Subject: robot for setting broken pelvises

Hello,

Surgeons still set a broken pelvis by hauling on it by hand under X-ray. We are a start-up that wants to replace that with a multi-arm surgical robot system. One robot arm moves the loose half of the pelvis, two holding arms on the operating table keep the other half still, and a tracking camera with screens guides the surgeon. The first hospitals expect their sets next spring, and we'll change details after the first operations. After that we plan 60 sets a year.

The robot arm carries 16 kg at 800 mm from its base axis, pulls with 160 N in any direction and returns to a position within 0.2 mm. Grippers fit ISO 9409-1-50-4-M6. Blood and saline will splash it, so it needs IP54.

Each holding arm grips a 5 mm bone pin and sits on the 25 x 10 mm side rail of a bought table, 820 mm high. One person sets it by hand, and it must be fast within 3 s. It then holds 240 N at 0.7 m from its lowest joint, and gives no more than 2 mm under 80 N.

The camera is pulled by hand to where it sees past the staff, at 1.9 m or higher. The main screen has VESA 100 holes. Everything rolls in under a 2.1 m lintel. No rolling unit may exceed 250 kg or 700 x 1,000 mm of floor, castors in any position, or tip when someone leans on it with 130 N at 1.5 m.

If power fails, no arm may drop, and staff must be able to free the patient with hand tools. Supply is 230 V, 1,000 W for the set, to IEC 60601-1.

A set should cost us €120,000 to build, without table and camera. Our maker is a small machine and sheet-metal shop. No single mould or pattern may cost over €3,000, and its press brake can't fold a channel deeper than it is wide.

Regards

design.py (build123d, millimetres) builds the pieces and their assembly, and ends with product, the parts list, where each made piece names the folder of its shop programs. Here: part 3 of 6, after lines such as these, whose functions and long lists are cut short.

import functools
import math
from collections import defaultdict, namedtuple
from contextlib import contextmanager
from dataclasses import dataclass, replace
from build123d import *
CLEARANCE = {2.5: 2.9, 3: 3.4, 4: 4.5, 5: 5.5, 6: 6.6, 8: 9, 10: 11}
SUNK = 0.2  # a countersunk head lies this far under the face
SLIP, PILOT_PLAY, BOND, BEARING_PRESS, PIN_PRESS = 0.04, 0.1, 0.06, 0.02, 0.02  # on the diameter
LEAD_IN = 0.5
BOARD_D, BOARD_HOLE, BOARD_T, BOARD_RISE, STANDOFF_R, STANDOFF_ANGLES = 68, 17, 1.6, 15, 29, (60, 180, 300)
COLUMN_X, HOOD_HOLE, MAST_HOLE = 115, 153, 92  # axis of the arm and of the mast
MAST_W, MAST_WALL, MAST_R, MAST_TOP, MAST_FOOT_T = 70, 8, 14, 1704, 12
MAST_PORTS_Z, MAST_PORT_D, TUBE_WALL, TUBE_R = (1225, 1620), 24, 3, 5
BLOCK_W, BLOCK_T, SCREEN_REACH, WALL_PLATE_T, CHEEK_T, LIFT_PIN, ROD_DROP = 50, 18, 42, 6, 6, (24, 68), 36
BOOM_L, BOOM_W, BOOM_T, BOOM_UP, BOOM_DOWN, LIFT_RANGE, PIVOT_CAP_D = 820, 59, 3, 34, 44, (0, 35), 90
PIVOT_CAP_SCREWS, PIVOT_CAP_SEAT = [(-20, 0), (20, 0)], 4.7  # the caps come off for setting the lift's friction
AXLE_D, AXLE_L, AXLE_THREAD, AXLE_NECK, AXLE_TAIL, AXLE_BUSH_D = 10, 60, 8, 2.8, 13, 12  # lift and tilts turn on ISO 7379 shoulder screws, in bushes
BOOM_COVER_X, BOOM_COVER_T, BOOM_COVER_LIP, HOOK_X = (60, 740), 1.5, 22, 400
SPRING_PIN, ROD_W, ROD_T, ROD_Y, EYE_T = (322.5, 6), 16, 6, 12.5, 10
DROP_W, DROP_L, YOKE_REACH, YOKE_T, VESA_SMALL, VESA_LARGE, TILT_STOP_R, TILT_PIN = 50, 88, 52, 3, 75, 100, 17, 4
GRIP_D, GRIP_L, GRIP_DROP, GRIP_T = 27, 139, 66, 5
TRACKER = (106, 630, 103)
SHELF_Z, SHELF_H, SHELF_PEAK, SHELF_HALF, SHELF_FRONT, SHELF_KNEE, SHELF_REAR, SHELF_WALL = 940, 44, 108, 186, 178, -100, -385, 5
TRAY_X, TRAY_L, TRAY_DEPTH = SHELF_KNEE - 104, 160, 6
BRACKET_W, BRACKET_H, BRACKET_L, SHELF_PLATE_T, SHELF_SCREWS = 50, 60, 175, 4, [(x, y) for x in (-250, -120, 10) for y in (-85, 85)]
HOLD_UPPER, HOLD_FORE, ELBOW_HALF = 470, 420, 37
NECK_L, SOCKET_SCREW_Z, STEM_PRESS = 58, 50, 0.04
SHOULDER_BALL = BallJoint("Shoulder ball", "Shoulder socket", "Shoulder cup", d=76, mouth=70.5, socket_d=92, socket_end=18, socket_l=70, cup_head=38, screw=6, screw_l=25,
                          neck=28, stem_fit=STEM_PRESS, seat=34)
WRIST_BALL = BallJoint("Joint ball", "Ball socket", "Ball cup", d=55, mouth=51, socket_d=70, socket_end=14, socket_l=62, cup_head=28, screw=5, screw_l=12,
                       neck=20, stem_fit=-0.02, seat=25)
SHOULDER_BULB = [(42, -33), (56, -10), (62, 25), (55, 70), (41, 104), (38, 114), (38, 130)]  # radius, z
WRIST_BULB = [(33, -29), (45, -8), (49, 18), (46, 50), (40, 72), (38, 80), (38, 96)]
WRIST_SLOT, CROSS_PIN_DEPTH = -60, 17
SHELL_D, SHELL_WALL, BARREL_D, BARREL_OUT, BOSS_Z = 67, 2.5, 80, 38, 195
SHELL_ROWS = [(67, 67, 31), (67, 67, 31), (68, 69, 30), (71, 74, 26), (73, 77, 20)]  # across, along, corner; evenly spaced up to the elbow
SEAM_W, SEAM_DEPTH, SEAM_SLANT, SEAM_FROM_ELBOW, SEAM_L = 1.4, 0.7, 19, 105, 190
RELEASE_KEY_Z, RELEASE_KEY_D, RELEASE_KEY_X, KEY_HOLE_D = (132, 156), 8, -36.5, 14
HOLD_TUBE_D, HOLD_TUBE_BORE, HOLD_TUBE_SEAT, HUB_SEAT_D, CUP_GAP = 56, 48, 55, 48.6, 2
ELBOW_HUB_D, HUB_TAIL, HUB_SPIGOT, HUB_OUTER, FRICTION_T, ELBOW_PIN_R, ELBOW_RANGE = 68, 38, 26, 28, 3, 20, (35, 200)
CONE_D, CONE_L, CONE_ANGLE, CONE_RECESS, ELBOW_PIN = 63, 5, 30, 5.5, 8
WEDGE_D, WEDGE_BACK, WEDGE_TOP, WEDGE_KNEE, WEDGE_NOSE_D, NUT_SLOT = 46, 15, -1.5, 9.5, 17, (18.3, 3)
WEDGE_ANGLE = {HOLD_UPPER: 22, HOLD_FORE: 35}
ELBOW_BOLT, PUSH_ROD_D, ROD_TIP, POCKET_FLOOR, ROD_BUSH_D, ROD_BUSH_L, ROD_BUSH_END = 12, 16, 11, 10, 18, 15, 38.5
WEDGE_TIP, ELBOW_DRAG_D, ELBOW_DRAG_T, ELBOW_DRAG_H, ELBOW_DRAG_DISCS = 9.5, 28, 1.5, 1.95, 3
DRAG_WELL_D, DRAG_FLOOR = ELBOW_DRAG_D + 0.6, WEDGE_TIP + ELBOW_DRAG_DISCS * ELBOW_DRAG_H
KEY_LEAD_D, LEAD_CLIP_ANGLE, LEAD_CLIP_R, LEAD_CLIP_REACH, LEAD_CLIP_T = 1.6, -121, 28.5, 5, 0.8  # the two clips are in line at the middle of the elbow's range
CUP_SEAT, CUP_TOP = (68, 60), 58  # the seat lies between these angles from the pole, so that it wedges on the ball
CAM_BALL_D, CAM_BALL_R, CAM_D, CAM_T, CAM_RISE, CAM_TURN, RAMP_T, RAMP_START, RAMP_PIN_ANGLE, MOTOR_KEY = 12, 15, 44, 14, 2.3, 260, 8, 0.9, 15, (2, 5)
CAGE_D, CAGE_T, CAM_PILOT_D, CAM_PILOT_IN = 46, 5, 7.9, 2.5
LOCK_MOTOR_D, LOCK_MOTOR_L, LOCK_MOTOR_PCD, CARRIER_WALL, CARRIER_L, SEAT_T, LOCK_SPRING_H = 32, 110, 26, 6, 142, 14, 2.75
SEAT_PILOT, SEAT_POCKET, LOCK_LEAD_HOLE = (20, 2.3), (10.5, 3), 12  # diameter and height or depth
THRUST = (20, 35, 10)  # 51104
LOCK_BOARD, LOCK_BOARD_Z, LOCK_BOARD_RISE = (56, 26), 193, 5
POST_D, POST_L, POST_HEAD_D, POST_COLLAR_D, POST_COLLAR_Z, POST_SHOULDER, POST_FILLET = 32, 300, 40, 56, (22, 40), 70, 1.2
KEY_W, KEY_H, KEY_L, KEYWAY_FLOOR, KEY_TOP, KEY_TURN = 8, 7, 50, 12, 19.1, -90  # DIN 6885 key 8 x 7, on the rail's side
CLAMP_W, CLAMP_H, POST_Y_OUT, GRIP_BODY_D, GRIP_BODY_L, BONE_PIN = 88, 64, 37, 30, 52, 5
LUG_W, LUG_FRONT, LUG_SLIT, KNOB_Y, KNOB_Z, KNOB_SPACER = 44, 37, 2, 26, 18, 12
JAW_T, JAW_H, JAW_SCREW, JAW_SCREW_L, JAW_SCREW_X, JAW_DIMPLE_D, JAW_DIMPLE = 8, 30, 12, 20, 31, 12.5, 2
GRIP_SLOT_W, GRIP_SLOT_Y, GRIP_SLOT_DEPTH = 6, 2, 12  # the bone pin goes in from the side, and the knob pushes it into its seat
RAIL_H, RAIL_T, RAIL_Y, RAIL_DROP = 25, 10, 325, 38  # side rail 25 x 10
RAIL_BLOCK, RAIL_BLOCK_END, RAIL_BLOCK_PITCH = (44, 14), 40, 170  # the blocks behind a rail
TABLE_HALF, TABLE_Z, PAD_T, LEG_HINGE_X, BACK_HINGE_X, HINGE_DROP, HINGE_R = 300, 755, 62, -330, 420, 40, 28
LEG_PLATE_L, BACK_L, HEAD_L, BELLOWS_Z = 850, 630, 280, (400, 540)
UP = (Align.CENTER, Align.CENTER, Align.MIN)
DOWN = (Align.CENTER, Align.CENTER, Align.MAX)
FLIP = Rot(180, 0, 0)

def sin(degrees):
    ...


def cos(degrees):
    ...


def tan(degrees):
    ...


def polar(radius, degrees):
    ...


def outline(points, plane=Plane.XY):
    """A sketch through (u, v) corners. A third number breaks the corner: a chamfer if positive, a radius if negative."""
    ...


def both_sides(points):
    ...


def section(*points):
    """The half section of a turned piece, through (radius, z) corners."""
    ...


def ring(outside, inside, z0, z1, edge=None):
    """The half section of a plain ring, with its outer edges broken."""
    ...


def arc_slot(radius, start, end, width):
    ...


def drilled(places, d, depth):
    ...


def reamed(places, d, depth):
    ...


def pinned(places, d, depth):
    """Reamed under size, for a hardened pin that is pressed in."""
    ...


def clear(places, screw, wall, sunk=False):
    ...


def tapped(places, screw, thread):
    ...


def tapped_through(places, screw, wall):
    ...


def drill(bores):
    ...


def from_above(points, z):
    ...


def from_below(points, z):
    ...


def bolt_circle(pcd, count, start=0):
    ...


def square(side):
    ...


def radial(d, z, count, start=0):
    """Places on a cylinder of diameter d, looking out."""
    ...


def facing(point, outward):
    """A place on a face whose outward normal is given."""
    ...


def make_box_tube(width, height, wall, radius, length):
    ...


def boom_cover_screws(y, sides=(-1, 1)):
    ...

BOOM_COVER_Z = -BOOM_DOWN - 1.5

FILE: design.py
def make_boom_cover():
    t, half, low, top = BOOM_COVER_T, BOOM_W / 2, BOOM_COVER_Z, BOOM_COVER_Z + BOOM_COVER_LIP
    profile = outline([(-half, top), (-half, low, -t), (half, low, -t), (half, top), (half + t, top), (half + t, low - t, -2 * t), (-half - t, low - t, -2 * t), (-half - t, top)],
                      Plane.YZ.offset(BOOM_COVER_X[0]))
    with BuildPart() as cover:
        extrude(profile, BOOM_COVER_X[1] - BOOM_COVER_X[0], dir=(1, 0, 0))
        drill(clear(boom_cover_screws(half + t), 3, t))
    return cover.part


def make_cable_hook():
    half, low = BOOM_W / 2 + BOOM_COVER_T + 0.05, BOOM_COVER_Z - BOOM_COVER_T
    with BuildPart() as hook:
        with BuildSketch(Plane.YZ):
            with Locations((0, low - 4)):
                RectangleRounded(2 * half + 6, BOOM_COVER_LIP + 4, 3, align=(Align.CENTER, Align.MIN))
                with Locations((0, -11)):
                    RectangleRounded(40, 28, 9)
                    RectangleRounded(32, 20, 5, mode=Mode.SUBTRACT)
                with Locations((0, -23)):
                    Rectangle(9, 8, mode=Mode.SUBTRACT)
            with Locations((0, low)):
                Rectangle(2 * half, 2 * BOOM_COVER_LIP, align=(Align.CENTER, Align.MIN), mode=Mode.SUBTRACT)
        extrude(amount=11, both=True)
    return hook.part


def levelling_rod_holes():
    return reamed(from_above([(0, 0), (BOOM_L, 0)], ROD_T), 8.1, ROD_T + 1)


def make_levelling_rod():
    with BuildPart() as rod:
        with BuildSketch():
            SlotCenterPoint((BOOM_L / 2, 0), (0, 0), ROD_W)
        extrude(amount=ROD_T)
        drill(levelling_rod_holes())
    return rod.part


def make_pivot_cap():
    r = PIVOT_CAP_D / 2
    with BuildPart() as cap:
        revolve(section((r - 3, 0), (r, 0), (r, 7, -3), (22, 17, -20), (0, 17), (0, 15), (21, 15), (r - 3, 5)), Axis.Z)
        with Locations(PIVOT_CAP_SCREWS):
            Cylinder(5, 14.8, align=UP)
        with Locations(from_above(PIVOT_CAP_SCREWS, 17)):
            CounterBoreHole(1.8, 3.1, 17 - PIVOT_CAP_SEAT)
    return cap.part


def make_gas_spring_tube():
    """Its eye is the origin, and it lies along z."""
    with BuildPart() as tube:
        revolve(section((0, 14), (11, 14, 2), (11, 170, 2), (5.05, 170), (5.05, 30), (0, 30)), Axis.Z)
        with BuildSketch(Plane.XZ):
            SlotCenterPoint((0, 4), (0, 0), 18)
            Circle(4.05, mode=Mode.SUBTRACT)
        extrude(amount=EYE_T / 2, both=True)
    return tube.part


def make_gas_spring_rod():
    with BuildPart() as rod:
        with Locations((0, 0, 8)):
            Cylinder(4.98, 205, align=UP)
        with BuildSketch(Plane.XZ):
            SlotCenterPoint((0, 4), (0, 0), 18)
            Circle(4.05, mode=Mode.SUBTRACT)
        extrude(amount=EYE_T / 2, both=True)
    return rod.part


def tilt_tube_holes(length):
    """The tilt's axis lies half a width from the tube's free end, z = length."""
    side = lambda z: [facing((0, DROP_W / 2, z), (0, 1, 0))]
    axis = length - DROP_W / 2
    holes = reamed(side(axis), AXLE_BUSH_D, DROP_W + 1) + pinned(side(axis - TILT_STOP_R), TILT_PIN, DROP_W + 1)
    return holes + (drilled([facing((DROP_W / 2, 0, axis - 18), (1, 0, 0))], 20, 4) if length == DROP_L else [])


def make_tilt_tube(length):
    plain = make_box_tube(DROP_W, DROP_W, TUBE_WALL, TUBE_R, length)
    with BuildPart() as tube:
        add(plain)
        drill(tilt_tube_holes(length))
    return tube.part


YOKE_Y, YOKE_EAR, YOKE_HALF, YOKE_TAB, YOKE_GAP, YOKE_CABLE_Z, GRIP_FOOT_W = DROP_W / 2 + 1.5, 24, 46, 18, 16, 12, 36


def yoke_ear(length, tilt):
    """An ear seen along the tilt's axis. The stop pin's slot is mirrored, so that one bracket serves both sides."""
    first, second = tilt.pin_angle - tilt.up, tilt.pin_angle + tilt.down
    with BuildSketch() as ear:
        Circle(YOKE_EAR)
        Rectangle(length, 2 * YOKE_EAR, align=(Align.MIN, Align.CENTER))
        Circle(AXLE_D / 2 + 0.1, mode=Mode.SUBTRACT)
        for start, end in sorted({(first, second), (360 - second, 360 - first)}):
            add(arc_slot(TILT_STOP_R, start + 0.4, end - 0.4, TILT_PIN + 0.25), mode=Mode.SUBTRACT)
    return ear.sketch


def yoke_plate():
    """The bracket's flange, which takes two of the four VESA screws."""
    with BuildSketch() as plate:
        with Locations([(YOKE_GAP / 2, way * VESA_SMALL / 2) for way in (-1, 1)]):
            RectangleRounded(YOKE_HALF - YOKE_GAP / 2, YOKE_TAB, 4, align=(Align.MIN, Align.CENTER))
        with Locations((YOKE_GAP / 2, 0)):
            Rectangle(YOKE_Y - YOKE_T - YOKE_GAP / 2, VESA_SMALL, align=(Align.MIN, Align.CENTER))
        with Locations(square(VESA_SMALL)):
            Circle(CLEARANCE[4] / 2, mode=Mode.SUBTRACT)
    return plate.sketch


def make_tilt_bracket(tilt):
    x0, x1, t = YOKE_REACH, YOKE_REACH + YOKE_T, YOKE_T
    angle = outline([(-30, YOKE_Y), (x0, YOKE_Y, -t), (x0, YOKE_GAP), (x1, YOKE_GAP), (x1, YOKE_Y + t, -2 * t), (-30, YOKE_Y + t)])
    ear, plate = Plane.XZ * yoke_ear(x1, tilt), Plane.YZ.offset(x0) * yoke_plate()
    with BuildPart() as bracket:
        extrude(angle, YOKE_EAR, both=True)
        extrude(ear, 40, both=True, mode=Mode.INTERSECT)
        extrude(plate, t, dir=(1, 0, 0))
    return bracket.part


def grip_bracket_plate():
    with BuildSketch() as plate:
        with Locations((0, -VESA_SMALL / 2)):
            RectangleRounded(2 * YOKE_HALF, YOKE_TAB, 4)
            Rectangle(GRIP_FOOT_W, GRIP_DROP - 2 * GRIP_T - VESA_SMALL / 2, align=(Align.CENTER, Align.MAX))
        with Locations(square(VESA_SMALL)):
            Circle(CLEARANCE[4] / 2, mode=Mode.SUBTRACT)
    return plate.sketch


def make_grip_bracket():
    x0, x1, t, tip = YOKE_REACH - GRIP_T, YOKE_REACH, GRIP_T, -GRIP_FOOT_W / 2
    foot = outline([(x0, -YOKE_HALF), (x0, t - GRIP_DROP, -t), (tip, t - GRIP_DROP), (tip, -GRIP_DROP), (x1, -GRIP_DROP, -2 * t), (x1, -YOKE_HALF)], Plane.XZ)
    plate = Plane.YZ.offset(x0) * grip_bracket_plate()
    with BuildPart() as bracket:
        extrude(plate, t, dir=(1, 0, 0))
        extrude(foot, GRIP_FOOT_W / 2, both=True)
        with Locations((0, 0, -GRIP_DROP)):
            Cylinder(CLEARANCE[8] / 2, t, align=UP, mode=Mode.SUBTRACT)
    return bracket.part


def grip_holes():
    return tapped([Location()], 8, 16)


def make_tracker_grip():
    r = GRIP_D / 2
    with BuildPart() as grip:
        revolve(section((0, 0), (r - 1, 0, 1), (r, 14 - GRIP_L, -8), (r + 5, 6 - GRIP_L), (r + 5, -GRIP_L, -3), (0, -GRIP_L)), Axis.Z)
        drill(grip_holes())
    return grip.part


def vesa_holes(side):
    return tapped([facing((0, y, z), (-1, 0, 0)) for y, z in square(side)], 4, 9)


@functools.cache
def tracker_form():
    deep, long, high = TRACKER
    rows = [(0, 0, deep, high), (0.2, 0, deep - 2, high - 3), (0.35, 8, deep - 8, high - 13), (0.46, 20, deep - 16, high - 28), (0.5, 36, deep - 28, high - 52)]
    with BuildPart() as form:
        for part, back, front, height in [(-p, *rest) for p, *rest in rows[:0:-1]] + rows:
            with BuildSketch(Plane.XZ.offset(part * long)), Locations(((back + front) / 2, 0)):
                RectangleRounded(front - back, height, 0.36 * (height - 14 * (1 - part * part * 4)))
        loft()
    return form.part


def tracker_windows():
    """The two cameras' filters, and the lens over the middle."""
    deep, long, _ = TRACKER
    with BuildPart() as filters:
        for way in (-1, 1):
            window = [(way * y, side * z, -r) for side in (1, -1) for y, z, r in [(long / 2 - 112, 40, 10), (long / 2 + 6, 21, 6)][::side]]
            extrude(outline(window, Plane.YZ.offset(deep / 2 - 6)), deep, dir=(1, 0, 0))
    with BuildPart() as lens:
        with BuildSketch(Plane.YZ.offset(deep - 22)), Locations((0, 6)):
            Ellipse(0.29 * long, 36)
        extrude(amount=30)
    return filters.part, lens.part


def make_tracker():
    form, windows = tracker_form(), tracker_windows()
    with BuildPart() as tracker:
        add(form)
        add(windows, mode=Mode.SUBTRACT)
        Box(30, 96, 92, align=(Align.MIN, Align.CENTER, Align.CENTER))  # mounting pad
        Box(20, 400, 200, align=(Align.MAX, Align.CENTER, Align.CENTER), mode=Mode.SUBTRACT)
        drill(vesa_holes(VESA_SMALL))
    return tracker.part


def make_tracker_window(which):
    form, window = tracker_form(), tracker_windows()[which]
    with BuildPart() as part:
        add(form)
        add(window, mode=Mode.INTERSECT)
        if which:
            with Locations((TRACKER[0], 0, 18)):
                Cylinder(14, 16, rotation=(0, 90, 0), mode=Mode.SUBTRACT)
    return part.part


def make_tracker_camera():
    with BuildPart() as camera:
        with Locations((TRACKER[0] - 8, 0, 18)):
            Cylinder(14, 7, rotation=(0, 90, 0), align=UP)
    return camera.part


def make_screen(size, vesa, chin):
    deep, wide, high = size
    with BuildPart() as screen:
        with BuildSketch(Plane.YZ):
            RectangleRounded(wide - 70, high - 70, 14)
        with BuildSketch(Plane.YZ.offset(deep - 14)):
            RectangleRounded(wide, high, 5)
        loft()
        with BuildSketch(Plane.YZ.offset(deep - 14)):
            RectangleRounded(wide, high, 5)
        extrude(amount=14)
        with Locations((deep, 0, (chin - 4) / 2)):
            Box(4, wide - 8, high - 4 - chin, mode=Mode.SUBTRACT)
        drill(vesa_holes(vesa))
    return screen.part


def make_screen_glass(size, chin):
    deep, wide, high = size
    with BuildPart() as glass:
        with Locations((deep - 1, 0, (chin - 4) / 2)):
            Box(2, wide - 10.2, high - 6.2 - chin)
    return glass.part


def make_vesa_plate():
    with BuildPart() as plate:
        with BuildSketch():
            RectangleRounded(VESA_LARGE + 24, VESA_LARGE + 24, 10)
            with Locations(square(VESA_LARGE)):
                Circle(CLEARANCE[4] / 2, mode=Mode.SUBTRACT)
            with Locations((0, 10)):
                Circle(12, mode=Mode.SUBTRACT)
        extrude(amount=WALL_PLATE_T)
    return plate.part


SHELF_ROOT = COLUMN_X - MAST_W / 2 - WALL_PLATE_T


def make_shelf_plate():
    plan = outline([(x, way * y, -4) for way in (1, -1) for x, y in [(SHELF_ROOT, BLOCK_W / 2 + 4), (25, 100), (-272, 100)][::way]])
    with BuildPart() as plate:
        with BuildSketch():
            add(plan)
            with Locations(SHELF_SCREWS):
                Circle(CLEARANCE[5] / 2, mode=Mode.SUBTRACT)
        extrude(amount=SHELF_PLATE_T)
    return plate.part


def shelf_plan(inset):
    return outline(both_sides([(SHELF_FRONT - inset, 54 - inset, -24), (105, 66 - inset, -60), (-30, SHELF_HALF - inset, -90), (SHELF_REAR + inset, SHELF_HALF - inset, inset - 70)]))


def shelf_form(inset):
    """The shelf as a solid, inset by so much from its outside, with the keyboard's tray."""
    low = SHELF_H - inset
    plan = shelf_plan(inset)
    side = outline([(SHELF_REAR - 1, 0), (SHELF_FRONT + 1, 0), (SHELF_FRONT + 1, SHELF_PEAK - inset), (105, SHELF_PEAK - inset, -60),
                    (SHELF_KNEE, low, -60), (SHELF_REAR - 1, low)], Plane.XZ)
    with BuildPart() as form:
        extrude(plan, SHELF_PEAK + 1, dir=(0, 0, 1), taper=2)
        extrude(side, SHELF_HALF + 1, both=True, mode=Mode.INTERSECT)
        edges = [edge for face in form.faces() if face.normal_at().Z > 0.5 for edge in face.edges()]
        fillet([edge for edge in edges if edges.count(edge) == 1], 8 - inset)
        with BuildSketch(Plane.XY.offset(low - TRAY_DEPTH)), Locations((TRAY_X, 0)):
            RectangleRounded(TRAY_L + 2 * inset, 2 * (SHELF_HALF + inset) - 48, 24 + inset)
        extrude(amount=8, taper=-10, mode=Mode.SUBTRACT)
    return form.part


def shelf_holes():
    return tapped(from_below(SHELF_SCREWS, SHELF_PLATE_T), 5, 12)


def shelf_casting():
    outside, inside = shelf_form(0), shelf_form(SHELF_WALL)
    under_grip = outline([(SHELF_REAR - 1, 0), (SHELF_REAR - 1, 24), (SHELF_REAR + 40, 22, -20), (SHELF_REAR + 80, 0)], Plane.XZ)
    opening = lambda wall: Pos(SHELF_REAR + 58, 0) * SlotOverall(2 * SHELF_HALF - 70 + 2 * wall, 66 + 2 * wall, rotation=90)  # of the handle
    through, round_it = opening(0), opening(SHELF_WALL)
    with BuildPart() as room:
        add(inside)
        extrude(round_it, SHELF_H, mode=Mode.SUBTRACT)
        with BuildSketch(Plane.XY.offset(SHELF_PLATE_T)), Locations(SHELF_SCREWS):
            Circle(7)
        extrude(amount=SHELF_PEAK, taper=-2, mode=Mode.SUBTRACT)
    with BuildPart() as shelf:
        add(outside)
        add(room.part, mode=Mode.SUBTRACT)
        extrude(under_grip, SHELF_HALF + 1, both=True, mode=Mode.SUBTRACT)
        with BuildSketch(), Locations((COLUMN_X, 0)):
            RectangleRounded(MAST_W + 3, MAST_W + 3, MAST_R)
        extrude(amount=SHELF_PEAK, mode=Mode.SUBTRACT)
        extrude(through, SHELF_H, mode=Mode.SUBTRACT)
    return shelf.part


def make_shelf():
    casting = shelf_casting()
    with BuildPart() as shelf:
        add(casting)
        drill(shelf_holes())
    return shelf.part


# ======== Holding arm

CAM_BALL_Z = CUP_TOP + RAMP_T - RAMP_START + CAM_BALL_D / 2
CAM_Z = CAM_BALL_Z + CAM_BALL_D / 2 - RAMP_START
CARRIER_Z = CAM_Z + CAM_T + THRUST[2]
LOCK_MOTOR_Z = CARRIER_Z + CARRIER_WALL
SEAT_Z = CARRIER_Z + CARRIER_L
KEY_Z, LEAD_Z = 150, LOCK_MOTOR_Z + LOCK_MOTOR_L + 13
SLIDE_D, ROD_HOLE = HOLD_TUBE_BORE - 0.3, PUSH_ROD_D + 0.1


def ball_holes(b):
    """For the pressed pin of the post's head, or for the pin grip's quick-release pin."""
    across_stem = radial(b.neck, -NECK_L - CROSS_PIN_DEPTH, 1)
    return pinned(across_stem, 6, b.neck + 1) if b is SHOULDER_BALL else reamed(across_stem, 6, b.neck + 1)

def make_joint_ball(b):
    r, neck = (b.d - SLIP) / 2, (b.neck + b.stem_fit) / 2
    root, end = -math.sqrt(r * r - neck * neck), -NECK_L - b.seat
    with BuildPart() as ball:
        with BuildSketch(Plane.XZ) as half:
            with BuildLine():
                Polyline((0, r), (0, end), (neck - 1, end), (neck, end + 1), (neck, root))
                ThreePointArc((neck, root), (r, 0), (0, r))
            make_face()
            fillet(half.vertices().sort_by_distance((neck, root, 0))[0], 1.5)
        revolve(axis=Axis.Z)
        drill(ball_holes(b))
    return ball.part


def socket_screws(d):
    return radial(d, SOCKET_SCREW_Z, 6, 30)


def socket_holes(b):
    return clear(socket_screws(b.socket_d), b.screw, (b.socket_d - b.d) / 2, sunk=True)


def make_ball_socket(b):
    r, mouth, outside, end, top = b.d / 2 + 0.02, b.mouth / 2, b.socket_d / 2, -b.socket_end, b.socket_l
    lip = -math.sqrt(r * r - mouth * mouth)
    with BuildPart() as socket:
        with BuildSketch(Plane.XZ):
            with BuildLine():
                Polyline((mouth, lip), (mouth + 1.5, end), (outside - 3, end), (outside, end + 6), (outside, top - 1), (outside - 1, top), (r + LEAD_IN, top), (r, top - LEAD_IN), (r, 0))
                RadiusArc((r, 0), (mouth, lip), r)
            make_face()
        revolve(axis=Axis.Z)
        with BuildSketch(Plane.YZ), Locations((0, -20)):  # lets the stem swing square to the link
            SlotCenterToCenter(40, b.neck + 2, rotation=90)
        extrude(amount=b.socket_d, mode=Mode.SUBTRACT)
        drill(socket_holes(b))
    return socket.part


def socket_ring_holes():
    return tapped_through(socket_screws(SHOULDER_BALL.d), SHOULDER_BALL.screw, (SHOULDER_BALL.d - HOLD_TUBE_SEAT) / 2)


def make_socket_ring():
    """Fills the shoulder's socket in to the tube, and holds the screws that pass through both."""
    b, bore, low = SHOULDER_BALL, (HOLD_TUBE_SEAT + BOND) / 2, SHOULDER_BALL.cup_head + CUP_GAP
    with BuildPart() as part:
        revolve(section((bore, low), (b.d / 2, low, LEAD_IN), (b.d / 2, b.socket_l, LEAD_IN), (bore, b.socket_l, LEAD_IN)), Axis.Z)
        drill(socket_ring_holes())
    return part.part


def cup_holes(b):
    dowel = reamed(from_above([polar(CAM_BALL_R, RAMP_PIN_ANGLE)], CUP_TOP), 4, 7.5)
    return drilled(socket_screws(SLIDE_D), b.screw + 3, 3.5) + (dowel if b is SHOULDER_BALL else [])


def make_ball_cup(b):
    r, head, slide = (b.d - SLIP) / 2, b.d / 2 - 0.15, SLIDE_D / 2
    rim, heel = ((r * sin(angle), r * cos(angle)) for angle in CUP_SEAT)
    with BuildPart() as cup:
        with BuildSketch(Plane.XZ):
            with BuildLine():
                Polyline(rim, (head - LEAD_IN, rim[1]), (head, rim[1] + LEAD_IN), (head, b.cup_head), (slide, b.cup_head), (slide, CUP_TOP - LEAD_IN), (slide - LEAD_IN, CUP_TOP),
                         (ROD_HOLE / 2, CUP_TOP), (ROD_HOLE / 2, CUP_TOP - 8), (6, CUP_TOP - 8), (6, r + 1.5), polar(r + 3, 54), heel)
                RadiusArc(heel, rim, r)
            make_face()
        revolve(axis=Axis.Z)
        drill(cup_holes(b))
    return cup.part


def ball_ramps(side):
    """The room of the two balls in the cam above them (1) or in the plate below (-1). Each has half the rise and half the turn, so the balls roll from end to end."""
    with BuildPart() as track:
        with BuildLine() as path:
            Helix(CAM_RISE * 360 / CAM_TURN, CAM_RISE / 2, CAM_BALL_R)
        with BuildSketch(Plane(path.line @ 0, z_dir=path.line % 0)):
            Circle(CAM_BALL_D / 2)
        sweep(is_frenet=True)
    ends = [Pos(path.line @ end) * Solid.make_sphere(CAM_BALL_D / 2 + 0.02) for end in (0, 1)]
    return [Pos(0, 0, CAM_BALL_Z) * Rot(90 - 90 * side, 0, 0) * Rot(0, 0, angle) * part for angle in (0, 180) for part in (track.part, *ends)]


def ramp_plate_holes():
    return drilled(from_below([polar(CAM_BALL_R, RAMP_PIN_ANGLE)], CUP_TOP), 4.1, 3.5)


def make_ramp_plate():
    """Its pilot centres the cage and the cam."""
    ramps, spigot, pilot, tip = ball_ramps(-1), PUSH_ROD_D / 2, CAM_PILOT_D / 2, CAM_Z + CAM_PILOT_IN
    with BuildPart() as plate:
        revolve(section((0, CUP_TOP - 5), (spigot, CUP_TOP - 5, LEAD_IN), (spigot, CUP_TOP), (CAM_D / 2, CUP_TOP, LEAD_IN), (CAM_D / 2, CUP_TOP + RAMP_T, LEAD_IN),
                        (pilot, CUP_TOP + RAMP_T), (pilot, tip, LEAD_IN), (0, tip)), Axis.Z)
        for ramp in ramps:
            add(ramp, mode=Mode.SUBTRACT)
        drill(ramp_plate_holes())
    return plate.part


def make_ball_cage():
    """The balls lie in its cupped pockets; its hub turns on the ramp plate's pilot."""
    bore, pocket, foot = CAM_PILOT_D / 2 + 0.15, CAM_BALL_D / 2 + 0.15, RAMP_START - CAM_BALL_D / 2 + 0.1
    with BuildPart() as cage:
        revolve(section((bore, foot), (bore + 3, foot), (bore + 3, -CAGE_T / 2), (CAGE_D / 2, -CAGE_T / 2), (CAGE_D / 2, CAGE_T / 2), (bore, CAGE_T / 2)), Axis.Z)
        with PolarLocations(CAM_BALL_R, 2):
            Sphere(pocket, mode=Mode.SUBTRACT)
            Cylinder(pocket, CAGE_T, align=UP, mode=Mode.SUBTRACT)
    return cage.part


def cam_holes():
    return tapped(radial(CAM_D, CAM_Z + 8.5, 1), 4, CAM_D / 2 - 1.5)


def make_lock_cam():
    top, ramps = CAM_Z + CAM_T, ball_ramps(1)
    with BuildPart() as cam:
        revolve(section((4, CAM_Z), (CAM_D / 2, CAM_Z, LEAD_IN), (CAM_D / 2, top, LEAD_IN), (THRUST[0] / 2 - 0.01, top), (THRUST[0] / 2 - 0.01, top + 4, LEAD_IN), (4, top + 4)), Axis.Z)
        for ramp in ramps:
            add(ramp, mode=Mode.SUBTRACT)
        with Locations((0, 0, CAM_Z)):
            Box(MOTOR_KEY[1], MOTOR_KEY[0], CAM_T + 4, align=(Align.MIN, Align.CENTER, Align.MIN), mode=Mode.SUBTRACT)
        drill(cam_holes())
    return cam.part


def carrier_holes():
    return (clear(from_below(bolt_circle(LOCK_MOTOR_PCD, 4), CARRIER_Z), 3, CARRIER_WALL, sunk=True)
            + drilled(radial(SLIDE_D, KEY_Z + CAM_RISE / 2, 1, 90), 8, 8) + drilled(radial(SLIDE_D, LEAD_Z, 1, 180), LOCK_LEAD_HOLE + 3, 10))


def make_motor_carrier():
    seat = (THRUST[1] - BEARING_PRESS) / 2
    with BuildPart() as carrier:
        revolve(section((6, CARRIER_Z), (seat, CARRIER_Z), (seat, CARRIER_Z - 2, 0.3), (SLIDE_D / 2, CARRIER_Z - 2, LEAD_IN), (SLIDE_D / 2, SEAT_Z, LEAD_IN),
                        (LOCK_MOTOR_D / 2 + 1.5, SEAT_Z), (LOCK_MOTOR_D / 2 + 1.5, LOCK_MOTOR_Z), (6, LOCK_MOTOR_Z)), Axis.Z)
        drill(carrier_holes())
    return carrier.part


def lock_motor_holes():
    return tapped(from_below(bolt_circle(LOCK_MOTOR_PCD, 4), 0), 3, 7)


def make_lock_motor():
    with BuildPart() as motor:
        revolve(section((4.05, 0), (LOCK_MOTOR_D / 2, 0), (LOCK_MOTOR_D / 2, 45), (14.5, 45), (14.5, LOCK_MOTOR_L, 1), (0, LOCK_MOTOR_L), (0, 12), (6.05, 12), (6.05, 4), (4.05, 4)), Axis.Z)
        drill(lock_motor_holes())
    return motor.part


def make_lock_motor_shaft():
    length = LOCK_MOTOR_Z - CAM_Z - 5.5
    with BuildPart() as shaft:
        with Locations((0, 0, 11.8)):
            Cylinder(3.99, length + 11.8, align=DOWN)
            Cylinder(6, 7.7, align=DOWN)
        with Locations((0, 0, -length)):
            Box(MOTOR_KEY[1] - 0.1, MOTOR_KEY[0] - 0.03, 12, align=(Align.MIN, Align.CENTER, Align.MIN))
    return shaft.part


def make_thrust_washer(inside, outside):
    with BuildPart() as washer:
        revolve(ring(outside, inside, 0, 3.5), Axis.Z)
        with Locations((0, 0, THRUST[2] / 2 + 0.09)):
            Torus((THRUST[0] + THRUST[1]) / 4, 2.89, mode=Mode.SUBTRACT)
    return washer.part


def make_thrust_balls():
    r = (THRUST[0] + THRUST[1]) / 4
    with BuildPart() as balls:
        revolve(ring(2 * r + 6.4, 2 * r - 6.4, -1, 1), Axis.Z)
        with PolarLocations(r, 13):
            Sphere(5.556 / 2)
    return balls.part


def make_spring_seat():
    """Its pilot stands on z = 0 and guides a disc spring; the pocket in it takes the spring that keeps the cam's balls seated."""
    pilot, high, pocket, deep = SEAT_PILOT[0] / 2, SEAT_PILOT[1], SEAT_POCKET[0] / 2, SEAT_POCKET[1]
    with BuildPart() as seat:
        revolve(section((0, -deep), (pocket, -deep), (pocket, high), (pilot, high, 0.3), (pilot, 0), (SLIDE_D / 2, 0, LEAD_IN), (SLIDE_D / 2, -SEAT_T, LEAD_IN),
                        (ROD_HOLE / 2, -SEAT_T), (ROD_HOLE / 2, 6 - SEAT_T), (0, 6 - SEAT_T)), Axis.Z)
    return seat.part


UPPER_ROD_Z, FORE_ROD_Z = SEAT_Z + 2 * (SEAT_T + LOCK_SPRING_H) - 6, CUP_TOP - 8


def wedge_face(length):
    """Rod and wedge slide flat on flat, hardened, ground and greased, at 100 to 150 MPa."""
    return Pos(WEDGE_KNEE, 0, WEDGE_TOP) * Rot(0, WEDGE_ANGLE[length], 0)


def rod_length(length):
    return length - ROD_TIP - (UPPER_ROD_Z if length == HOLD_UPPER else FORE_ROD_Z)


def rod_face(length):
    """The wedge's face, in the coordinates of a link's push rod."""
    return Plane(Pos(0, 0, rod_length(length) + ROD_TIP) * Rot(0, 90, 0) * wedge_face(length))


def make_push_rod(length, milled=True):
    r = PUSH_ROD_D / 2
    with BuildPart() as rod:
        revolve(section((0, 0), (r, 0, LEAD_IN), (r, rod_length(length), LEAD_IN), (0, rod_length(length))), Axis.Z)
        if milled:
            split(bisect_by=rod_face(length), keep=Keep.TOP)
    return rod.part


def make_wedge(length, milled=True):
    """Turns a rod's push into the pull of the elbow's bolt, or back. Its nose bears on the drag springs, and the slot in its back holds the nut. z is 0 on the link's axis."""
    bore, nose, back, tip = ELBOW_BOLT / 2 + 0.1, WEDGE_NOSE_D / 2, -WEDGE_BACK - NUT_SLOT[1], WEDGE_TIP
    with BuildPart() as wedge:
        revolve(section((bore, back), (WEDGE_D / 2, back, LEAD_IN), (WEDGE_D / 2, WEDGE_TOP, LEAD_IN), (nose, WEDGE_TOP), (nose, tip, LEAD_IN), (bore, tip)), Axis.Z)
        if milled:
            with Locations(wedge_face(length)):
                Box(WEDGE_D, WEDGE_D, WEDGE_BACK, align=(Align.MIN, Align.CENTER, Align.MIN), mode=Mode.SUBTRACT)
            with Locations((0, 0, -WEDGE_BACK)):
                Box(NUT_SLOT[0], 2 * WEDGE_D, NUT_SLOT[1], align=DOWN, mode=Mode.SUBTRACT)
    return wedge.part


HUB_FACE = ELBOW_HALF - FRICTION_T / 2
HUB_FLOOR = HUB_FACE - CONE_RECESS
LEAD_CLIP_AT = Rot(LEAD_CLIP_ANGLE, 0, 0) * Location(Plane(origin=(-HUB_OUTER, 0, -LEAD_CLIP_R), x_dir=(0, 0, -1), z_dir=(-1, 0, 0)))


def hub_screws(d, elbow_z=0):
    return radial(d, elbow_z - HUB_TAIL - HUB_SPIGOT / 2, 4, 45)


def elbow_hub_holes():
    end = HUB_TAIL + HUB_SPIGOT
    mouth = [Pos(0, 0, -end) * FLIP]
    return (drilled([facing((HUB_FACE, 0, 0), (1, 0, 0))], ELBOW_BOLT + 0.2, HUB_FACE - 8) + pinned([facing((HUB_FLOOR, 0, ELBOW_PIN_R), (1, 0, 0))], ELBOW_PIN, 13.5)
            + drilled(mouth, ROD_BUSH_D + 0.5, end - ROD_BUSH_END - 2) + reamed(mouth, ROD_BUSH_D, end - 18) + tapped(hub_screws(HUB_SEAT_D), 6, 10) + tapped([LEAD_CLIP_AT], 3, 7))


def make_lead_clip():
    loop = KEY_LEAD_D / 2 + LEAD_CLIP_T
    with BuildPart() as clip:
        with BuildSketch():
            Circle(3)
            Rectangle(LEAD_CLIP_REACH, 6, align=(Align.MIN, Align.CENTER))
            Circle(1.6, mode=Mode.SUBTRACT)
        extrude(amount=LEAD_CLIP_T)
        with BuildSketch(Plane.XZ), Locations((LEAD_CLIP_REACH, loop)):
            RectangleRounded(2 * loop, 2 * loop, 1.2)
            Circle(KEY_LEAD_D / 2, mode=Mode.SUBTRACT)
        extrude(amount=3, both=True)
    return clip.part


def make_elbow_hub():
    with BuildPart() as hub:
        with BuildSketch(Plane.YZ.offset(-HUB_OUTER)):
            Circle(ELBOW_HUB_D / 2)
        extrude(amount=HUB_OUTER + HUB_FACE)
        with BuildSketch(Plane.YZ.offset(-HUB_OUTER)) as tail:
            Circle(ELBOW_HUB_D / 2)
            Rectangle(HOLD_TUBE_D, HUB_TAIL, align=(Align.CENTER, Align.MAX))
            fillet([v for v in tail.vertices() if -HUB_TAIL + 1 < v.Y < -5], 11)
        extrude(amount=2 * HUB_OUTER)
        revolve(section((0, -HUB_TAIL), ((HUB_SEAT_D - BOND) / 2, -HUB_TAIL), ((HUB_SEAT_D - BOND) / 2, -HUB_TAIL - HUB_SPIGOT), (0, -HUB_TAIL - HUB_SPIGOT)), Axis.Z)
        with BuildSketch(Plane.YZ.offset(-HUB_OUTER)):
            Circle(WEDGE_D / 2 + 0.1)
        extrude(amount=HUB_OUTER + POCKET_FLOOR, mode=Mode.SUBTRACT)
        with BuildSketch(Plane.YZ):
            Circle(DRAG_WELL_D / 2)
        extrude(amount=DRAG_FLOOR, mode=Mode.SUBTRACT)
        revolve(outline([(HUB_FLOOR, 0), (HUB_FLOOR, CONE_D / 2 - CONE_RECESS * tan(CONE_ANGLE)), (HUB_FACE, CONE_D / 2), (HUB_FACE, 0)]), Axis.X, mode=Mode.SUBTRACT)
        drill(elbow_hub_holes())
    return hub.part


CONE_SLOT, CONE_SLOT_W, CONE_SLOT_DEPTH = (ELBOW_RANGE[0] + 0.3, ELBOW_RANGE[1] - 0.3), ELBOW_PIN + 0.25, 7


def friction_cone_holes():
    return drilled([Pos(ELBOW_PIN_R, 0, FRICTION_T + CONE_L)], ELBOW_PIN + 0.2, FRICTION_T + 2 * CONE_L + 0.5)


def make_friction_cone():
    """Wedges into both hubs. It is pinned to the upper link's; the forearm's pin runs in its slot."""
    small, bore, top = CONE_D / 2 - CONE_L * tan(CONE_ANGLE), ELBOW_BOLT / 2 + 0.15, FRICTION_T + CONE_L
    slot = Plane.XY.offset(top) * arc_slot(ELBOW_PIN_R, *CONE_SLOT, CONE_SLOT_W)
    with BuildPart() as cone:
        revolve(section((bore, -CONE_L), (small, -CONE_L), (CONE_D / 2, 0), (CONE_D / 2, FRICTION_T), (small, top), (bore, top)), Axis.Z)
        extrude(slot, CONE_SLOT_DEPTH, dir=(0, 0, -1), mode=Mode.SUBTRACT)
        drill(friction_cone_holes())
    return cone.part


def bulb_of(length):
    return SHOULDER_BULB if length == HOLD_UPPER else WRIST_BULB


def ball_of(length):
    return SHOULDER_BALL if length == HOLD_UPPER else WRIST_BALL


def shell_screws(length, outer, d=SHELL_D - 2):
    """Two beside the bulb, and one near the elbow."""
    side = 180 * outer
    return [p for angle in (-60, 60) for p in radial(d, bulb_of(length)[-1][1] + 10, 1, side + angle)] + radial(d, length - 90, 1, side)


def lock_board_screws():
    return [p for way in (-1, 1) for p in radial(HOLD_TUBE_D, LOCK_BOARD_Z + way * (LOCK_BOARD[0] / 2 - 3.5), 1, 180)]


LOCK_BOARD_AT = radial(HOLD_TUBE_D + 2 * LOCK_BOARD_RISE, LOCK_BOARD_Z, 1, 180)[0]


def hold_tube_holes(length):
    wall = (HOLD_TUBE_D - HOLD_TUBE_BORE) / 2
    covers = radial(HOLD_TUBE_D, bulb_of(length)[-1][1] - 8, 6) + shell_screws(length, True, HOLD_TUBE_D) + shell_screws(length, False, HOLD_TUBE_D)
    holes = tapped_through(covers, 3, wall) + drilled(hub_screws(HOLD_TUBE_D, length), 6.2, wall + 1)
    if length == HOLD_UPPER:
        holes += tapped_through(radial(HOLD_TUBE_D, KEY_Z, 1, 90), 4, wall) + drilled(radial(HOLD_TUBE_D, LEAD_Z, 1, 180), LOCK_LEAD_HOLE, wall + 2)
        holes += tapped_through(lock_board_screws(), 3, wall) + drilled(socket_screws(HOLD_TUBE_SEAT), 6.2, wall + 1)
    else:
        holes += tapped_through(socket_screws(HOLD_TUBE_SEAT), WRIST_BALL.screw, wall)
    return holes


def make_hold_tube(length):
    """Turned for the socket at one end, and bored for the elbow's hub at the other."""
    b, r, bore, seat, top = ball_of(length), HOLD_TUBE_D / 2, HOLD_TUBE_BORE / 2, HOLD_TUBE_SEAT / 2, length - HUB_TAIL
    low, floor = b.cup_head + CUP_GAP, top - HUB_SPIGOT - 1
    with BuildPart() as tube:
        revolve(section((bore, low, LEAD_IN), (seat, low, LEAD_IN), (seat, b.socket_l), (r, b.socket_l), (r, top), (HUB_SEAT_D / 2, top, LEAD_IN), (HUB_SEAT_D / 2, floor), (bore, floor - 1)), Axis.Z)
        drill(hold_tube_holes(length))
    return tube.part


def shell_form(length, inset):
    start = bulb_of(length)[-1][1] + (-1 if inset else 0.4)
    with BuildPart() as form:
        for k, (across, along, radius) in enumerate(SHELL_ROWS):
            with BuildSketch(Plane.XY.offset(start + k * (length - 4 - start) / (len(SHELL_ROWS) - 1))), Locations((-0.5 * (across > SHELL_D + 2), 0)):
                RectangleRounded(across - 2 * inset, along - 2 * inset, radius - inset)
        loft()
        barrel = section((0, inset - BARREL_OUT), (BARREL_D / 2 - inset, inset - BARREL_OUT, inset - 5), (BARREL_D / 2 - inset, ELBOW_HALF - 0.4 + inset), (0, ELBOW_HALF - 0.4 + inset))
        revolve(Pos(0, 0, length) * Rot(0, 90, 0) * barrel, Axis((0, 0, length), (1, 0, 0)))
        if length == HOLD_UPPER:  # the boss over the lock's board and socket
            for x, wide, long in ((-22, 46, 128), (-52, 35, 84)):
                with BuildSketch(Plane.YZ.offset(x + inset * (x < -30))), Locations((0, BOSS_Z - 6 * (x < -30))):
                    RectangleRounded(wide - 2 * inset, long - 3 * inset, 8 - inset)
            loft()
    return form.part


BOSS_SOCKET = facing((-43, 0, BOSS_Z - 52.8), (-16, 0, -30))  # on the end of the boss that looks toward the shoulder
RELEASE_KEYS = [facing((RELEASE_KEY_X, 0, z), (-1, 0, 0)) for z in RELEASE_KEY_Z]  # under the hand that guides the arm


def key_hole(length):
    """Without power, a 10 mm hex key on the elbow's bolt frees or locks all three joints."""
    return facing((-BARREL_OUT, 0, length), (-1, 0, 0))


def seam_at(length):
    """A seam runs aslant round a link, from the middle of its outside to the inner end of the elbow's barrel."""
    return Pos(0, 0, length - SEAM_FROM_ELBOW) * Rot(0, SEAM_SLANT, 0)


def inner_seam(length):
    under = shell_form(length, SEAM_DEPTH)
    with BuildPart() as seam:
        with Locations(seam_at(length) * Pos(0, 0, SEAM_L / 3)):
            Box(SEAM_W, 2 * SHELL_D, SEAM_L, align=DOWN)
        add(under, mode=Mode.SUBTRACT)
    return seam.part


def outer_seam(length):
    """Half round, so that its edges stand square to the skin where it turns."""
    blade = seam_at(length) * outline([(-SHELL_D, 5), (SHELL_D, 5), (SHELL_D, -110), (-SHELL_D, -110)], Plane.YZ)
    path = Wire([edge for edge in (shell_form(length, 0) & blade).edges() if edge.geom_type != GeomType.LINE])
    with BuildPart() as seam:
        with BuildSketch(Plane(path @ 0, z_dir=path % 0)):
            Circle(SEAM_W / 2)
        sweep(path=path)
    return seam.part


def make_link_shell(length, outer):
    outside, inside, seam = shell_form(length, 0), shell_form(length, SHELL_WALL), (outer_seam if outer else inner_seam)(length)
    with BuildPart() as shell:
        add(outside)
        add(inside, mode=Mode.SUBTRACT)
        add(seam, mode=Mode.SUBTRACT)
        for screw, rise in zip(shell_screws(length, outer), (0.3, 0.3, 1.2)):
            with Locations(screw * Pos(0, 0, rise)):
                Cylinder(5.5, 7, align=DOWN)
        with Locations(shell_screws(length, outer)):
            Cylinder(3.3, 8, align=UP, mode=Mode.SUBTRACT)
            Cylinder(1.8, 14, mode=Mode.SUBTRACT)
        Cylinder(HOLD_TUBE_D / 2 + 0.03, length - HUB_TAIL, align=UP, mode=Mode.SUBTRACT)
        revolve(Pos(0, 0, length) * Rot(0, 90, 0) * ring(BARREL_D - 14, BARREL_D - 16, -BARREL_OUT, 0.8 - BARREL_OUT), Axis((0, 0, length), (1, 0, 0)), mode=Mode.SUBTRACT)
        with Locations(key_hole(length)):
            Cylinder(KEY_HOLE_D / 2, 8, mode=Mode.SUBTRACT)
        if length == HOLD_UPPER:
            with Locations(BOSS_SOCKET):
                Cylinder(4.1, 12, mode=Mode.SUBTRACT)
        else:
            with Locations(RELEASE_KEYS):
                Cone(RELEASE_KEY_D + 1, RELEASE_KEY_D - 1, 4.5, align=DOWN)
                Cylinder(RELEASE_KEY_D / 2 + 0.1, 14, mode=Mode.SUBTRACT)
        with Locations((-0.15 if outer else 0.15, 0, 0)):
            Box(100, 120, 2 * length + 200, align=(Align.MIN if outer else Align.MAX, Align.CENTER, Align.CENTER), mode=Mode.SUBTRACT)
    return shell.part


def make_release_key():
    r = RELEASE_KEY_D / 2
    with BuildPart() as key:
        revolve(section((0, -6), (r, -6), (r, 0), (r + 2, 0), (r + 2, 1.2, 0.4), (r, 1.2), (r, 2.2, -0.8), (0, 2.2)), Axis.Z)
    return key.part


def make_blanking_plug(hole):
    r = 0.51 * hole
    with BuildPart() as plug:
        revolve(section((0, -4), (r, -4, LEAD_IN), (r, 0), (r + 2, 0), (r + 2, 1.5, -1), (0, 1.5)), Axis.Z)
    return plug.part


def bulb_screws(rows, side, inset=1.5):
    neck, top = rows[-1]
    return [p for angle in (60, 120) for p in radial(2 * (neck - inset), top - 8, 1, side * angle)]


def make_bulb(length, side):
    """One half of the egg round a ball joint, parted through the slot."""
    *egg, (neck, top) = rows = bulb_of(length)
    bore, tube = ball_of(length).socket_d / 2 + 0.05, HOLD_TUBE_D / 2 + 0.03
    with BuildPart() as bulb:
        with BuildSketch(Plane.XZ):
            with BuildLine():
                Spline(*egg)
                Polyline(egg[-1], (neck, top), (tube, top), (tube, egg[-1][1]), (neck - 2.8, egg[-1][1]))
                Spline(*[(r - 2.8, z + 1.5 * (z < 0)) for r, z in egg[::-1]])
                Line((egg[0][0] - 2.8, egg[0][1] + 1.5), egg[0])
            make_face()
        revolve(axis=Axis.Z)
        for r, z in egg[2:4] if rows is SHOULDER_BULB else egg[3:4]:  # seams
            with Locations((0, 0, z)):
                Torus(r, SEAM_DEPTH, mode=Mode.SUBTRACT)
        with Locations((0, 0, 28)), PolarLocations((bore + egg[2][0] - 2) / 2, 4, start_angle=45):  # ribs that bear on the socket
            Box(egg[2][0] - 2 - bore, 2.5, 12)
        with BuildSketch(Plane.YZ), Locations((0, -32)):
            SlotCenterToCenter(56, ball_of(length).neck + 2, rotation=90)
        extrude(amount=80, mode=Mode.SUBTRACT)
        with Locations(bulb_screws(rows, side, 0)):
            Cylinder(1.8, 22, mode=Mode.SUBTRACT)
            Cylinder(3.2, 3, mode=Mode.SUBTRACT)
        with Locations((0, side * 0.15, 0)):
            Box(200, 100, 400, align=(Align.CENTER, Align.MAX if side > 0 else Align.MIN, Align.CENTER), mode=Mode.SUBTRACT)
    return bulb.part


def make_lock_board():
    with BuildPart() as board:
        with BuildSketch():
            RectangleRounded(*LOCK_BOARD, 2)
            with GridLocations(LOCK_BOARD[0] - 7, 0, 2, 1):
                Circle(1.6, mode=Mode.SUBTRACT)
        extrude(amount=BOARD_T)
    return board.part


def stem_holes():
    return reamed([Location()], WRIST_BALL.neck, WRIST_BALL.seat + 2) + reamed(radial(GRIP_BODY_D, -CROSS_PIN_DEPTH, 1), 6, GRIP_BODY_D + 1)


def post_head_holes():
    return pinned([p for z in (-CROSS_PIN_DEPTH, CROSS_PIN_DEPTH - POST_SHOULDER) for p in radial(POST_HEAD_D, z, 1)], 6, POST_HEAD_D + 1)


def make_post_head():
    """Ball and post are pressed into it from both ends, and pinned."""
    r, bore, collar, (high, low) = POST_HEAD_D / 2, SHOULDER_BALL.neck / 2, POST_COLLAR_D / 2, POST_COLLAR_Z
    with BuildPart() as head:
        revolve(section((bore, 0, 1), (r, 0, 2), (r, -high), (collar, -high, 2), (collar, -low, 2), (r, -low), (r, -POST_SHOULDER, LEAD_IN), (bore, -POST_SHOULDER, POST_FILLET)), Axis.Z)
        drill(post_head_holes())
    return head.part


KEYWAY_END = -POST_SHOULDER - 6.5


def post_key_holes():
    return tapped_through([facing((KEY_TOP, 0, 0), (1, 0, 0))], 3, KEY_H)


def make_post_key():
    with BuildPart() as key:
        with Locations((KEY_TOP, 0)):
            Box(KEY_H, KEY_W - 0.03, KEY_L, align=(Align.MAX, Align.CENTER, Align.CENTER))
        drill(post_key_holes())
    return key.part


def post_holes():
    return pinned(radial(SHOULDER_BALL.neck, CROSS_PIN_DEPTH - POST_SHOULDER, 1), 6, SHOULDER_BALL.neck + 1) + tapped([Pos(0, 0, -POST_L) * FLIP], 8, 16)


def make_post():
    neck, top = (SHOULDER_BALL.neck + STEM_PRESS) / 2, SHOULDER_BALL.seat - POST_SHOULDER
    with BuildPart() as post:
        revolve(section((0, top), (neck, top, 1), (neck, -POST_SHOULDER, -POST_FILLET), (POST_D / 2, -POST_SHOULDER), (POST_D / 2, -POST_L, 1), (0, -POST_L)), Axis.Z)
        with BuildSketch(Plane.YZ.offset(KEYWAY_FLOOR)):
            SlotCenterPoint((0, -POST_L), (0, KEYWAY_END), KEY_W)
        extrude(amount=KEY_W, mode=Mode.SUBTRACT)
        drill(post_holes())
    return post.part


def pin_grip_holes():
    return stem_holes() + drilled(radial(GRIP_BODY_D, 9 - GRIP_BODY_L, 1), BONE_PIN + 0.1, GRIP_BODY_D + 1) + tapped(radial(GRIP_BODY_D, 9 - GRIP_BODY_L, 1, 90), 6, GRIP_BODY_D / 2 + 2.5)


def make_pin_grip(milled=True):
    """Pulls off the wrist's stem for the autoclave, and goes on outside the arm's drape."""
    with BuildPart() as grip:
        revolve(section((0, 0), (GRIP_BODY_D / 2, 0, 1), (GRIP_BODY_D / 2, -GRIP_BODY_L, 2), (0, -GRIP_BODY_L)), Axis.Z)
        if milled:
            drill(pin_grip_holes())
            with Locations((0, GRIP_SLOT_Y, -GRIP_BODY_L)):
                Box(2 * GRIP_BODY_D, GRIP_SLOT_W, GRIP_SLOT_DEPTH, align=UP, mode=Mode.SUBTRACT)
    return grip.part


def make_quick_pin():
    """Its head bears on z = 0. The button lets its two balls sink in."""
    r = (6 - SLIP) / 2
    with BuildPart() as pin:
        revolve(section((0, -GRIP_BODY_D - 7), (r, -GRIP_BODY_D - 7, LEAD_IN), (r, 0), (5.5, 0), (5.5, 12), (10, 16), (10, 20, -1.5), (3, 20), (3, 24, LEAD_IN), (0, 24)), Axis.Z)
        with Locations((0, 0, -GRIP_BODY_D - 1.1)), PolarLocations(r - 0.6, 2):
            Sphere(1.1)
    return pin.part


LIP_Y, JAW_Y, JAW_PLAY = -POST_Y_OUT - RAIL_T / 2, -POST_Y_OUT + RAIL_T / 2, 0.6
CLAMP_BACK, CLAMP_FRONT, RAIL_THROAT = LIP_Y - 7, -4, RAIL_BLOCK[1] + 1
CLAMP_WAYS = [(LIP_Y, RAIL_T, RAIL_H + 0.3, -0.15), (JAW_Y - JAW_PLAY, JAW_T + 2 * JAW_PLAY, JAW_H + 0.4, 0)]  # for rail and jaw: from y, deep, high, middle
POST_SCREW, KEY_SCREW = facing((LUG_W / 2, KNOB_Y, KNOB_Z), (1, 0, 0)), facing((0, JAW_Y + JAW_T + JAW_PLAY, 0), (0, -1, 0))


def jaw_screws(y):
    return [facing((x, y, 0), (0, 1, 0)) for x in (-JAW_SCREW_X, JAW_SCREW_X)]


def rail_clamp_holes():
    ear, way = (LUG_W - LUG_SLIT) / 2, KEY_SCREW.position.Y
    far_ear = POST_SCREW * Pos(0, 0, -LUG_W) * FLIP
    return (clear([POST_SCREW], 10, ear) + tapped_through([far_ear], 10, ear + LUG_SLIT) + clear([KEY_SCREW], 3, round(-way - KEY_TOP, 1), sunk=True)
            + tapped(jaw_screws(CLAMP_FRONT), JAW_SCREW, CLAMP_FRONT - way + 4))


def make_rail_clamp():
    with BuildPart() as clamp:
        with Locations((0, CLAMP_BACK)):
            Box(CLAMP_W, CLAMP_FRONT - CLAMP_BACK, CLAMP_H, align=(Align.CENTER, Align.MIN, Align.CENTER))
        for y, deep, high, z in CLAMP_WAYS:
            with Locations((0, y + deep / 2, z)):
                Box(CLAMP_W, deep, high, mode=Mode.SUBTRACT)
        with Locations((0, CLAMP_BACK)):
            Box(CLAMP_W, 20, RAIL_THROAT, mode=Mode.SUBTRACT)
        with Locations((0, CLAMP_FRONT)):
            Box(LUG_W, LUG_FRONT - CLAMP_FRONT, CLAMP_H, align=(Align.CENTER, Align.MIN, Align.CENTER))
        bore, top = (POST_D + SLIP) / 2, CLAMP_H / 2
        revolve(section((0, top), (bore + LEAD_IN, top), (bore, top - LEAD_IN), (bore, -top), (0, -top)), Axis.Z, mode=Mode.SUBTRACT)
        Box(LUG_SLIT, LUG_FRONT, CLAMP_H, align=(Align.CENTER, Align.MIN, Align.CENTER), mode=Mode.SUBTRACT)
        Box(KEY_W, KEY_TOP, CLAMP_H, align=(Align.CENTER, Align.MAX, Align.CENTER), mode=Mode.SUBTRACT)
        drill(rail_clamp_holes())
    return clamp.part


def make_rail_jaw():
    """The screws' tips stand in its dimples, and keep it in the clamp."""
    with BuildPart() as jaw:
        with Locations((0, JAW_Y + JAW_T / 2)):
            Box(CLAMP_W, JAW_T, JAW_H)
        with Locations(jaw_screws(JAW_Y + JAW_T)):
            Cylinder(JAW_DIMPLE_D / 2, JAW_DIMPLE, align=DOWN, mode=Mode.SUBTRACT)
    return jaw.part



def table_plan(inset):
    return outline(both_sides([(-215 + inset, 120 + inset, -20), (-425 + inset, 205 + inset, -30), (-425 + inset, 440 - inset, -35), (-140 - inset, 440 - inset, -35),
                               (-50, 320 - inset, -25), (400, 320 - inset, -25), (480 + inset, 430 - inset, -35), (960 - inset, 430 - inset, -50)]))


def make_table_plinth():
    plan = table_plan(6)
    with BuildPart() as plinth:
        extrude(plan, 32, dir=(0, 0, 1))
    return plinth.part


def make_table_base():
    plan = Plane.XY.offset(32) * table_plan(0)
    pod = outline([(0, 200), (-255, 200, -20), (-345, 255, -25), (-345, 300, -15), (-250, BELLOWS_Z[0], -20), (0, BELLOWS_Z[0])], Plane.YZ.offset(-45))
    with BuildPart() as base:
        extrude(plan, 175, dir=(0, 0, 1))
        chamfer(base.faces().sort_by(Axis.Z)[-1].edges(), 14)
        with Locations((170, 0, 115)):
            Box(470, 900, 100, align=UP, mode=Mode.SUBTRACT)
        with BuildSketch(Plane.XY.offset(100)), Locations((135, 0)):
            RectangleRounded(470, 490, 30)
        extrude(amount=BELLOWS_Z[0] - 100)
        extrude(pod, 360, dir=(1, 0, 0))
    return base.part


TABLE_PANEL_AT = Location(Plane(origin=(135, -297.5, BELLOWS_Z[0] - 50), x_dir=(1, 0, 0), z_dir=(0, -100, 95)))


def make_table_panel():
    with BuildPart() as panel:
        with BuildSketch():
            RectangleRounded(290, 96, 36)
        extrude(amount=3)
        with Locations((0, -14, 3)), GridLocations(42, 26, 6, 2):
            Cylinder(8, 1, align=UP)
    return panel.part


def make_table_bellows():
    with BuildPart() as bellows:
        for fold in range(9):
            grow = 50 * (fold % 2)
            with BuildSketch(Plane.XY.offset(BELLOWS_Z[0] + fold * (BELLOWS_Z[1] - BELLOWS_Z[0]) / 8)), Locations((135, 0)):
                RectangleRounded(430 + grow, 440 + grow, 30 + grow / 2)
        loft(ruled=True)
    return bellows.part


def make_table_frame():
    low = TABLE_Z - 100
    side = outline([(LEG_HINGE_X + 14, TABLE_Z), (LEG_HINGE_X + 14, low + 10, -10), (-235, low, -20), (-130, BELLOWS_Z[1], -15), (BACK_HINGE_X + 230, BELLOWS_Z[1] + 20, -30),
                    (BACK_HINGE_X + 230, low + 8), (BACK_HINGE_X - 14, low - 14), (BACK_HINGE_X - 14, TABLE_Z)], Plane.XZ)
    with BuildPart() as frame:
        extrude(side, TABLE_HALF - 4, both=True)
        with Locations((135, 0, BELLOWS_Z[1])):
            Box(430, 440, 30, align=UP)
        for x in (LEG_HINGE_X, BACK_HINGE_X):
            with Locations((x, 0, TABLE_Z - HINGE_DROP)):
                Cylinder(HINGE_R, 2 * TABLE_HALF - 16, rotation=(90, 0, 0))
    return frame.part


def make_table_section(length, half, depth, carries=False):
    """The frame of a hinged section, which runs along +x from its hinge; it may carry the next one's hinge."""
    side = outline([(4, 0), (4, -depth, -10), (length - 20, -depth + 15, -20), (length - 20, 0)], Plane.XZ)
    with BuildPart() as frame:
        extrude(side, half, both=True)
        with Locations((0, 0, -HINGE_DROP)):
            Cylinder(HINGE_R, 2 * half + 2, rotation=(90, 0, 0), mode=Mode.SUBTRACT)
        if carries:
            with Locations((length, 0, -HINGE_DROP)):
                Cylinder(HINGE_R, 2 * half - 110, rotation=(90, 0, 0))
    return frame.part


def make_table_pad(length, width, notch=0):
    with BuildPart() as pad:
        with BuildSketch():
            RectangleRounded(length, width, 22, align=(Align.MIN, Align.CENTER))
            if notch:
                with Locations((-notch / 3, 0)):
                    Circle(notch, mode=Mode.SUBTRACT)
        extrude(amount=PAD_T)
        fillet(pad.faces().sort_by(Axis.Z)[-1].edges(), 8)
    return pad.part


def make_table_rail(length):
    """Lies along +x about its middle line; its blocks point to -y."""
    span = length - 2 * RAIL_BLOCK_END
    bays = math.ceil(span / RAIL_BLOCK_PITCH)
    with BuildPart() as rail:
        with BuildSketch(Plane.XZ):
            RectangleRounded(length, RAIL_H, 5, align=(Align.MIN, Align.CENTER))
        extrude(amount=RAIL_T / 2, both=True)
        with BuildSketch(Plane.XZ), Locations((length / 2, 0)), GridLocations(span / bays, 0, bays + 1, 1):
            SlotOverall(*RAIL_BLOCK)
        extrude(amount=RAIL_Y - TABLE_HALF + 4)
        with Locations([(length * part, RAIL_T / 2, 0) for part in (0.2, 0.85)]):
            Cylinder(7, 3, rotation=(90, 0, 0), mode=Mode.SUBTRACT)
    return rail.part


def make_table_button():
    with BuildPart() as button:
        revolve(section((0, 0), (13, 0), (13, 14, -3), (0, 14)), Axis.Z)
    return button.part


def make_table_lever():
    loop = outline([(0, 0, -6), (150, -18, -8), (95, 42, -14), (0, 36, -6)], Plane.XZ)
    eye = outline([(32, 10, -4), (112, 0, -4), (86, 28, -8), (32, 26, -4)], Plane.XZ)
    with BuildPart() as lever:
        extrude(loop, 14, dir=(0, -1, 0))
        extrude(eye, 14, dir=(0, -1, 0), mode=Mode.SUBTRACT)
    return lever.part


# ======== Putting it together

places, bodies = defaultdict(list), defaultdict(list)
joins, joints, couples, drives, loops, stops, cables = ([] for _ in range(7))
steps = [[]]
X, Y, Z = (1, 0, 0), (0, 1, 0), (0, 0, 1)
BACK_X, BACK_Y, BELOW = (-1, 0, 0), (0, -1, 0), (0, 0, -1)
SCREW_NAMES = {"ISO4762": "Cap screw", "ISO7380": "Button screw", "ISO10642": "Countersunk screw", "ISO4026": "Set screw", "TAPPING": "Tapping screw"}
screw_kinds = {}


def point(at, x=0, y=0, z=0):
    return [round(v, 4) for v in (at * Pos(x, y, z)).position]


def heading(at, way=Z):
    return [round(v, 7) for v in (at * Pos(*way)).position - at.position]


def last(name):
    return f"{name}-{len(places[name])}"


def lay(name, at, body):
    """Adds a copy, and gives its name."""
    places[name].append(at)
    bodies[body].append(last(name))
    return last(name)


def step(copies, at, way, travel, **more):
    steps[-1].append({"put": list(copies), **({"from": heading(at, way), "travel": travel} if steps[-1] else {}), **more})


def put(name, at, body, way=Z, travel=60, join=None, **more):
    """Lays a copy and makes it the next step. It comes from the given way in its own frame."""
    copy = lay(name, at, body)
    step([copy], at, way, travel, **more)
    if join:
        joins.append([copy, *join])
    return copy


@contextmanager
def group(name, at, way=Z, travel=200, **more):
    """Is built aside, and goes in as one."""
    steps.append([])
    yield
    inner = steps.pop()
    steps[-1].append({"group": name, "steps": inner})
    if any("put" in s for s in steps[-1]):
        steps[-1].append({"put": ["@" + name], "from": heading(at, way), "travel": travel, **more})
    else:
        steps[-1].append({"put": ["@" + name]})


def screws(standard, d, length, at, spots, body, aside=False):
    """With 'aside', they are brought in from the nearer side of 'at' before they are driven."""
    name = f"{SCREW_NAMES[standard]} {'' if standard == 'TAPPING' else 'M'}{d}x{length}"
    screw_kinds[name] = (standard, d, length)
    rows = defaultdict(list)
    for spot in spots:
        place = at * spot * Pos(0, 0, -SUNK if standard == "ISO10642" else 0)
        rows[tuple(heading(place)), aside and math.copysign(400, spot.position.Y)].append((lay(name, place, body), place))
    for (_, side), row in rows.items():
        lift = heading(row[0][1], (0, 0, length + 10 if aside is True else aside))
        step([copy for copy, _ in row], row[0][1], Z, length + 10, **({"path": [lift, heading(at, (0, side, 0))]} if aside else {}))


def joint(name, kind, on, moves, at, axis=Z, **more):
    joints.append({"name": name, "type": kind, "on": on, "moves": moves, "at": point(at), "axis": heading(at, axis), **more})


def cable(d, *way, finish="black rubber"):
    """Each place on its way is a body, a frame, a point in that frame and a direction."""
    cables.append({"d": d, "finish": finish, "through": [[body, point(at, *p), heading(at, Vector(*to).normalized())] for body, at, p, to in way]})

def bearing(at, turning, still, way):
    inner, outer = lay("Bearing inner ring", at, turning), lay("Bearing outer ring", at, still)
    step([inner, outer], at, way, 120)
    return inner, outer
